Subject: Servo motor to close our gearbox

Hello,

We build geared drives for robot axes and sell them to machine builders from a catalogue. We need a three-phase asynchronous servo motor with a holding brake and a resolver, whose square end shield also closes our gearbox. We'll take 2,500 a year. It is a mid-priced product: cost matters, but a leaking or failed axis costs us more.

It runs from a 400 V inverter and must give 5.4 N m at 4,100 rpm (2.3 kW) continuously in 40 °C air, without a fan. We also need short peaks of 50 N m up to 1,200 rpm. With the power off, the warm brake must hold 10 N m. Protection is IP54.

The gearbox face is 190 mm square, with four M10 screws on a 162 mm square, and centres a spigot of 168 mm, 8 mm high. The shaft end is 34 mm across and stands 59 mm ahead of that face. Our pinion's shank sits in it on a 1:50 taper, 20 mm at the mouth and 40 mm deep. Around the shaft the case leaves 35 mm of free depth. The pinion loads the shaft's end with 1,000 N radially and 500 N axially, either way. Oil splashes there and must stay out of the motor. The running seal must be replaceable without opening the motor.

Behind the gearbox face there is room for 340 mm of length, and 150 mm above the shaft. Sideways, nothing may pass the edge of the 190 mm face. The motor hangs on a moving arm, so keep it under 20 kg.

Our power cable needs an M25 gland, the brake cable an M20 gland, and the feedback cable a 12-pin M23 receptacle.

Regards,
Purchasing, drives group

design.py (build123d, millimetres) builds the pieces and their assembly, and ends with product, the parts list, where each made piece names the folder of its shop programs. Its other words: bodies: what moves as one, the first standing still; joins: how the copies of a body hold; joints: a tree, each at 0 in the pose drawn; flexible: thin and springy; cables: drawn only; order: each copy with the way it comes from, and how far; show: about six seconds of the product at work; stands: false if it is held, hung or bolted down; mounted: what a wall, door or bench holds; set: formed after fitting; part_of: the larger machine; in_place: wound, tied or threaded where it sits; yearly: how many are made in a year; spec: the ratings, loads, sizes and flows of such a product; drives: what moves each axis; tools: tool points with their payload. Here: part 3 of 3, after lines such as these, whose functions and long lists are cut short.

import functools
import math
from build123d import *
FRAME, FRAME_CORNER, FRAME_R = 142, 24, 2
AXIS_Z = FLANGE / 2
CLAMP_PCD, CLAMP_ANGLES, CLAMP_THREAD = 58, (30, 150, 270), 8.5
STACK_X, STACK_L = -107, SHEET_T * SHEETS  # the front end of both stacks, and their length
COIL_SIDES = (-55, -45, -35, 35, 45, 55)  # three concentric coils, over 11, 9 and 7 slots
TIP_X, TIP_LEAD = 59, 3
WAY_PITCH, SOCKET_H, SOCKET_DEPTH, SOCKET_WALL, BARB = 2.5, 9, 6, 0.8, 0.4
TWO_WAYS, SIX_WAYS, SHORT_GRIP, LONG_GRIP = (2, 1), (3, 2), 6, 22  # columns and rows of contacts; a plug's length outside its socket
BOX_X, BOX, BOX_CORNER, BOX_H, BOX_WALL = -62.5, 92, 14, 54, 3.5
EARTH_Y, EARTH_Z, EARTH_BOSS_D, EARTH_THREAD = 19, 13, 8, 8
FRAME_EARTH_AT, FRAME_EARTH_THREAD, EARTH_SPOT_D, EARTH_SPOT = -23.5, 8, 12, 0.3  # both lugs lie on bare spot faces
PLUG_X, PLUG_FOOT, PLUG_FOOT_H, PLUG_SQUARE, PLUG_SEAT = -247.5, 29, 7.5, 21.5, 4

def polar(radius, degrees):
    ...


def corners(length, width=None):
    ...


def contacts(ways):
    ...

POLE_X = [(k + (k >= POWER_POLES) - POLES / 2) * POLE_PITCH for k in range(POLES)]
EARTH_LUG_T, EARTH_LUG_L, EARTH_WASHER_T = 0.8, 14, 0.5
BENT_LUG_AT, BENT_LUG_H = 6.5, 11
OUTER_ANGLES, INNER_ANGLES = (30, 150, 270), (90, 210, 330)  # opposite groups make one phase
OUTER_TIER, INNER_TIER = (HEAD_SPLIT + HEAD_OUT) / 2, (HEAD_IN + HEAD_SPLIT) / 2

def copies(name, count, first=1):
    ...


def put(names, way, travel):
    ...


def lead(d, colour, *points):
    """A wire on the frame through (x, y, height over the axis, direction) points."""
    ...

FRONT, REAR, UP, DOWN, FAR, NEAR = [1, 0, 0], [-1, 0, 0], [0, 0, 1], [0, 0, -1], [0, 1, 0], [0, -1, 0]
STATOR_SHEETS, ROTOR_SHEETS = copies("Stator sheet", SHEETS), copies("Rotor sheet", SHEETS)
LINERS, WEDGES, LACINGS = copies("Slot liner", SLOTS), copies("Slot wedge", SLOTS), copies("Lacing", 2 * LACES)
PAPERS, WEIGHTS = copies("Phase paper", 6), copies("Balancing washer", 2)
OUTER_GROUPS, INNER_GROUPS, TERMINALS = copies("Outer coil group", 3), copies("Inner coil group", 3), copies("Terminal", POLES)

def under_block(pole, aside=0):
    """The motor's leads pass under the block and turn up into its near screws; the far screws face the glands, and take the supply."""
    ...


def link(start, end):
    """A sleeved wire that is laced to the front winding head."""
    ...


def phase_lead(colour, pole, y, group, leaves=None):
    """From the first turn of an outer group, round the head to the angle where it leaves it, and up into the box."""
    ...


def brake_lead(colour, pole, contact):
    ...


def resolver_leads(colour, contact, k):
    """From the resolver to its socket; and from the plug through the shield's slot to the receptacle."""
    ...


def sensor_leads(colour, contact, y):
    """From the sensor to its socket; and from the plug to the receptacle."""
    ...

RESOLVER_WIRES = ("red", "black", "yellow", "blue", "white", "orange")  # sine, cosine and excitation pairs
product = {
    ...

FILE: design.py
    # Supply rails, all from an inverter in its own cabinet:
    #   U, V, W: 390 V 140 Hz, 5.8 A rated, about 47 A for the peak; M25 gland, 1.5 mm2 leads. U (black) is on pole 4, V (blue) on pole 3 and W (red) on pole 2,
    #     so that the shaft turns clockwise, seen from its end (IEC 60034-8). The three phases are alike, 120 degrees apart:
    #     in at the leading side of an outer group, from its trailing side to the leading side of the opposite inner group, and from that group's trailing side to the star
    #   protective earth: M25 gland, pole 1, and two green-yellow leads, to a screw of its own in the housing and to one in the box
    #   brake: 24 V 0.75 A from the inverter's brake output, which has the suppressor; M20 gland, poles 5 (+) and 6 (-) beyond the blank pole, 0.5 mm2 leads, plug on the magnet
    #   resolver: 7 V 4 kHz 50 mA from the inverter's feedback input; six pins of the receptacle, 0.14 mm2 leads, plug under the rear cover
    #   temperature sensor: 1 mA from the same input; two pins of the receptacle, plug on the rear winding head
    #   The peak lasts under a second. Fuses and overload trip are the inverter's, which also cuts off at 150 C on the sensor.
    #   The stop circuit is the inverter's: it ramps down, drops the brake's supply, and then takes the torque off.
    #   The inverter's cables belong to the machine: they end on the block's far screws and on the receptacle's pins.
    "cables": [
        phase_lead("red", 1, -5, OUTER_ANGLES[1], 125),
        phase_lead("blue", 2, 0, OUTER_ANGLES[0]),
        phase_lead("black", 3, 5, OUTER_ANGLES[2], 415),
        *[link((OUTER_TIER, a + COIL_SIDES[0]), (INNER_TIER + 2, a - 180 + COIL_SIDES[-1])) for a in OUTER_ANGLES],
        *[link((INNER_TIER - 3, a + COIL_SIDES[0]), (INNER_TIER - 3, star + COIL_SIDES[0])) for a, star in ((INNER_ANGLES[1], INNER_ANGLES[0]), (INNER_ANGLES[2], INNER_ANGLES[0] + 360))],
        *[brake_lead(colour, pole, contact) for colour, pole, contact in zip(("brown", "white"), (4, 5), contacts(TWO_WAYS))],
        lead(2.4, "#9ab52a", (BOX_X - EARTH_LUG_L, EARTH_Y, FRAME / 2 + EARTH_Z + 1.9, REAR), (BOX_X + POLE_X[0], EARTH_Y - 13, FRAME / 2 + EARTH_Z + 3, NEAR), *under_block(0, -1.25)),
        lead(2.4, "#9ab52a", (BOX_X + FRAME_EARTH_AT + BENT_LUG_AT, 0, FRAME / 2 - EARTH_SPOT + BENT_LUG_H, UP), *under_block(0, 1.25)),
        *[wire for k, (colour, contact) in enumerate(zip(RESOLVER_WIRES, contacts(SIX_WAYS))) for wire in resolver_leads(colour, contact, k)],
        *[wire for colour, contact, y in zip(("green", "grey"), contacts(TWO_WAYS), (1, 4)) for wire in sensor_leads(colour, contact, y)],
    ],
    "order": [
        {"group": "stator", "steps": [
            {"put": STATOR_SHEETS[:1]},
            *[put(sheet, FRONT, 2) for sheet in STATOR_SHEETS[1:]],
            put(LINERS, FRONT, STACK_L + 5),
            put(WEDGES, FRONT, STACK_L + 10),  # the inserter pushes each in with its coil, in one stroke
            *[{"put": [group], "in_place": "wound"} for group in OUTER_GROUPS],
            *[{"put": [paper], "in_place": "wound"} for paper in PAPERS],
            *[{"put": [group], "in_place": "wound"} for group in INNER_GROUPS],
            put(["Temperature sensor-1", "Sensor socket-1"], REAR, 10),
            {"put": LACINGS, "in_place": "tied"}]},
        {"group": "shield", "steps": [
            {"put": ["Front shield-1"]},
            put("Dowel-3", REAR, 30),
            put("Shield O-ring-1", REAR, 15)]},
        {"group": "drive end", "steps": [
            {"put": ROTOR_SHEETS[:1]},
            *[put(sheet, FRONT, 2) for sheet in ROTOR_SHEETS[1:]],
            put("Cage-1", FRONT, 115),  # it has no way in, but is die cast through the stack
            put("Shaft-1", FRONT, 205),  # the core is then skimmed to size, running on the journals
            put(WEIGHTS[0], FRONT, 10),  # balanced in two planes to G 2.5: the machine says which studs take how many washers
            put(WEIGHTS[1], REAR, 10),
            put("Key-1", UP, 15),
            put(["Brake magnet-1", "Brake armature-1", "Brake socket-1"], FRONT, 125),
            put(["Shim-2", "Outer ring shim-1"], FRONT, 75),
            put(["Front bearing inner ring-1", "Front bearing outer ring-1"], FRONT, 75),
            put("Shim-1", FRONT, 60),
            put("Circlip-1", FRONT, 60),
            put("@shield", FRONT, 100),
            put(copies("Brake sealing ring", 4), FRONT, 20),
            put(copies("Brake screw", 4), FRONT, 40),  # the brake's gap lies open here, for a feeler gauge
            put(["Rear bearing inner ring-1", "Rear bearing outer ring-1"], REAR, 60)]},
        {"group": "rear end", "steps": [
            {"put": ["Rear shield-1"]},
            put("Shield O-ring-2", FRONT, 40),
            put("Wave spring-1", FRONT, 25)]},
        {"group": "cover", "steps": [{"put": ["Rear cover-1"]}, put("Cover O-ring-1", FRONT, 15)]},
        {"group": "lid", "steps": [{"put": ["Lid-1"]}, put("Lid gasket-1", DOWN, 10)]},
        {"put": ["Housing-1"]},  # heated
        put("@stator", REAR, 202),  # keyed by its notch on a fixture that finds the housing's dowel hole, so that the leads come under the box
        put("Dowel-1", FRONT, 15),
        put("Dowel-2", REAR, 15),
        put("@drive end", FRONT, 275),
        put(copies("Shield sealing ring", 4), FRONT, 30),
        put(copies("Shield screw", 4), FRONT, 60),
        put("Shaft seal-1", FRONT, 50),
        put("Splash ring-1", FRONT, 45),
        put("Brake plug-1", UP, 30),
        put("Lead sleeve-1", UP, 20),
        put("Receptacle O-ring-1", UP, 10),
        # The receptacle comes whole, with its leads and their two plugs, which drop through the sleeve while the rear end is open
        put(["Receptacle flange-1", "Receptacle elbow-1", "Receptacle insert-1", "Receptacle cap-1"], UP, 15),
        # Each far screw slides in over its open corner, and the near ones come straight down. The key comes down the near flutes, and the elbow is turned half round for the far pair.
        *[{"put": [screw], "path": [[0, 0, 10.3], [math.copysign(12, u), 0, 0]]} if v > 0 else put(screw, UP, 40) for screw, (u, v) in zip(copies("Receptacle screw", 4), corners(PLUG_SQUARE))],
        put("Sensor plug-1", REAR, 35),
        put("@rear end", REAR, 60),  # the resolver's plug is handed through the shield's slot first
        put(copies("Shield screw", 4, 5), REAR, 45),
        put("Resolver spacer-1", REAR, 45),
        put(["Resolver stator-1", "Resolver rotor-1"], REAR, 40),
        put("Tail nut-1", REAR, 20),
        *[{"put": [clamp], "path": [[0, *polar(3, angle)], [-25, 0, 0]]} for clamp, angle in zip(copies("Resolver clamp", 3), CLAMP_ANGLES)],
        put(copies("Clamp screw", 3), REAR, 25),
        put("Resolver socket-1", REAR, 20),
        put("Socket screw-1", REAR, 25),
        {"put": ["Resolver plug-1"], "path": [[0, 0, SOCKET_DEPTH + 1], [-20, 0, 0]]},
        put("@cover", REAR, 15),
        put(copies("Cover screw", 4), REAR, 20),
        put("Box gasket-1", UP, 10),
        put("Terminal box-1", UP, 40),
        put(copies("Box screw", 4), UP, 70),
        put("Lead grommet-1", UP, 70),
        put(["Earth lug-1", "Frame earth lug-1"], UP, 60),
        put(copies("Earth washer", 2), UP, 60),
        put(copies("Earth screw", 2), UP, 65),
        put(["Terminal block-1", *TERMINALS], UP, 35),
        put(copies("Block screw", 2), UP, 40),
        put(["Power gland-1", "Brake gland-1"], FAR, 15),
        put("@lid", UP, 15),
        put(copies("Lid screw", 4), UP, 20),
        put(["Rating label-1", "Warning label-1"], UP, 10),
    ],
    "show": [{"move": {"shaft": 720}, "seconds": 2}, {"move": {"shaft": 630}, "seconds": 1}, {"move": {"shaft": -360}, "seconds": 2}, {"move": {"shaft": 0}, "seconds": 1}],
    "stands": False,
    "mounted": ["Front shield-1"],
    "part_of": "geared servo drive of a robot axis",
    "spec": {"grams": 18800, "volts": 400, "watts": 2320, "ip": 54,
             "loads": [{"on": "Shaft-1", "newtons": 1000, "way": DOWN, "at": [TIP_X, 0, AXIS_Z]}]},
}
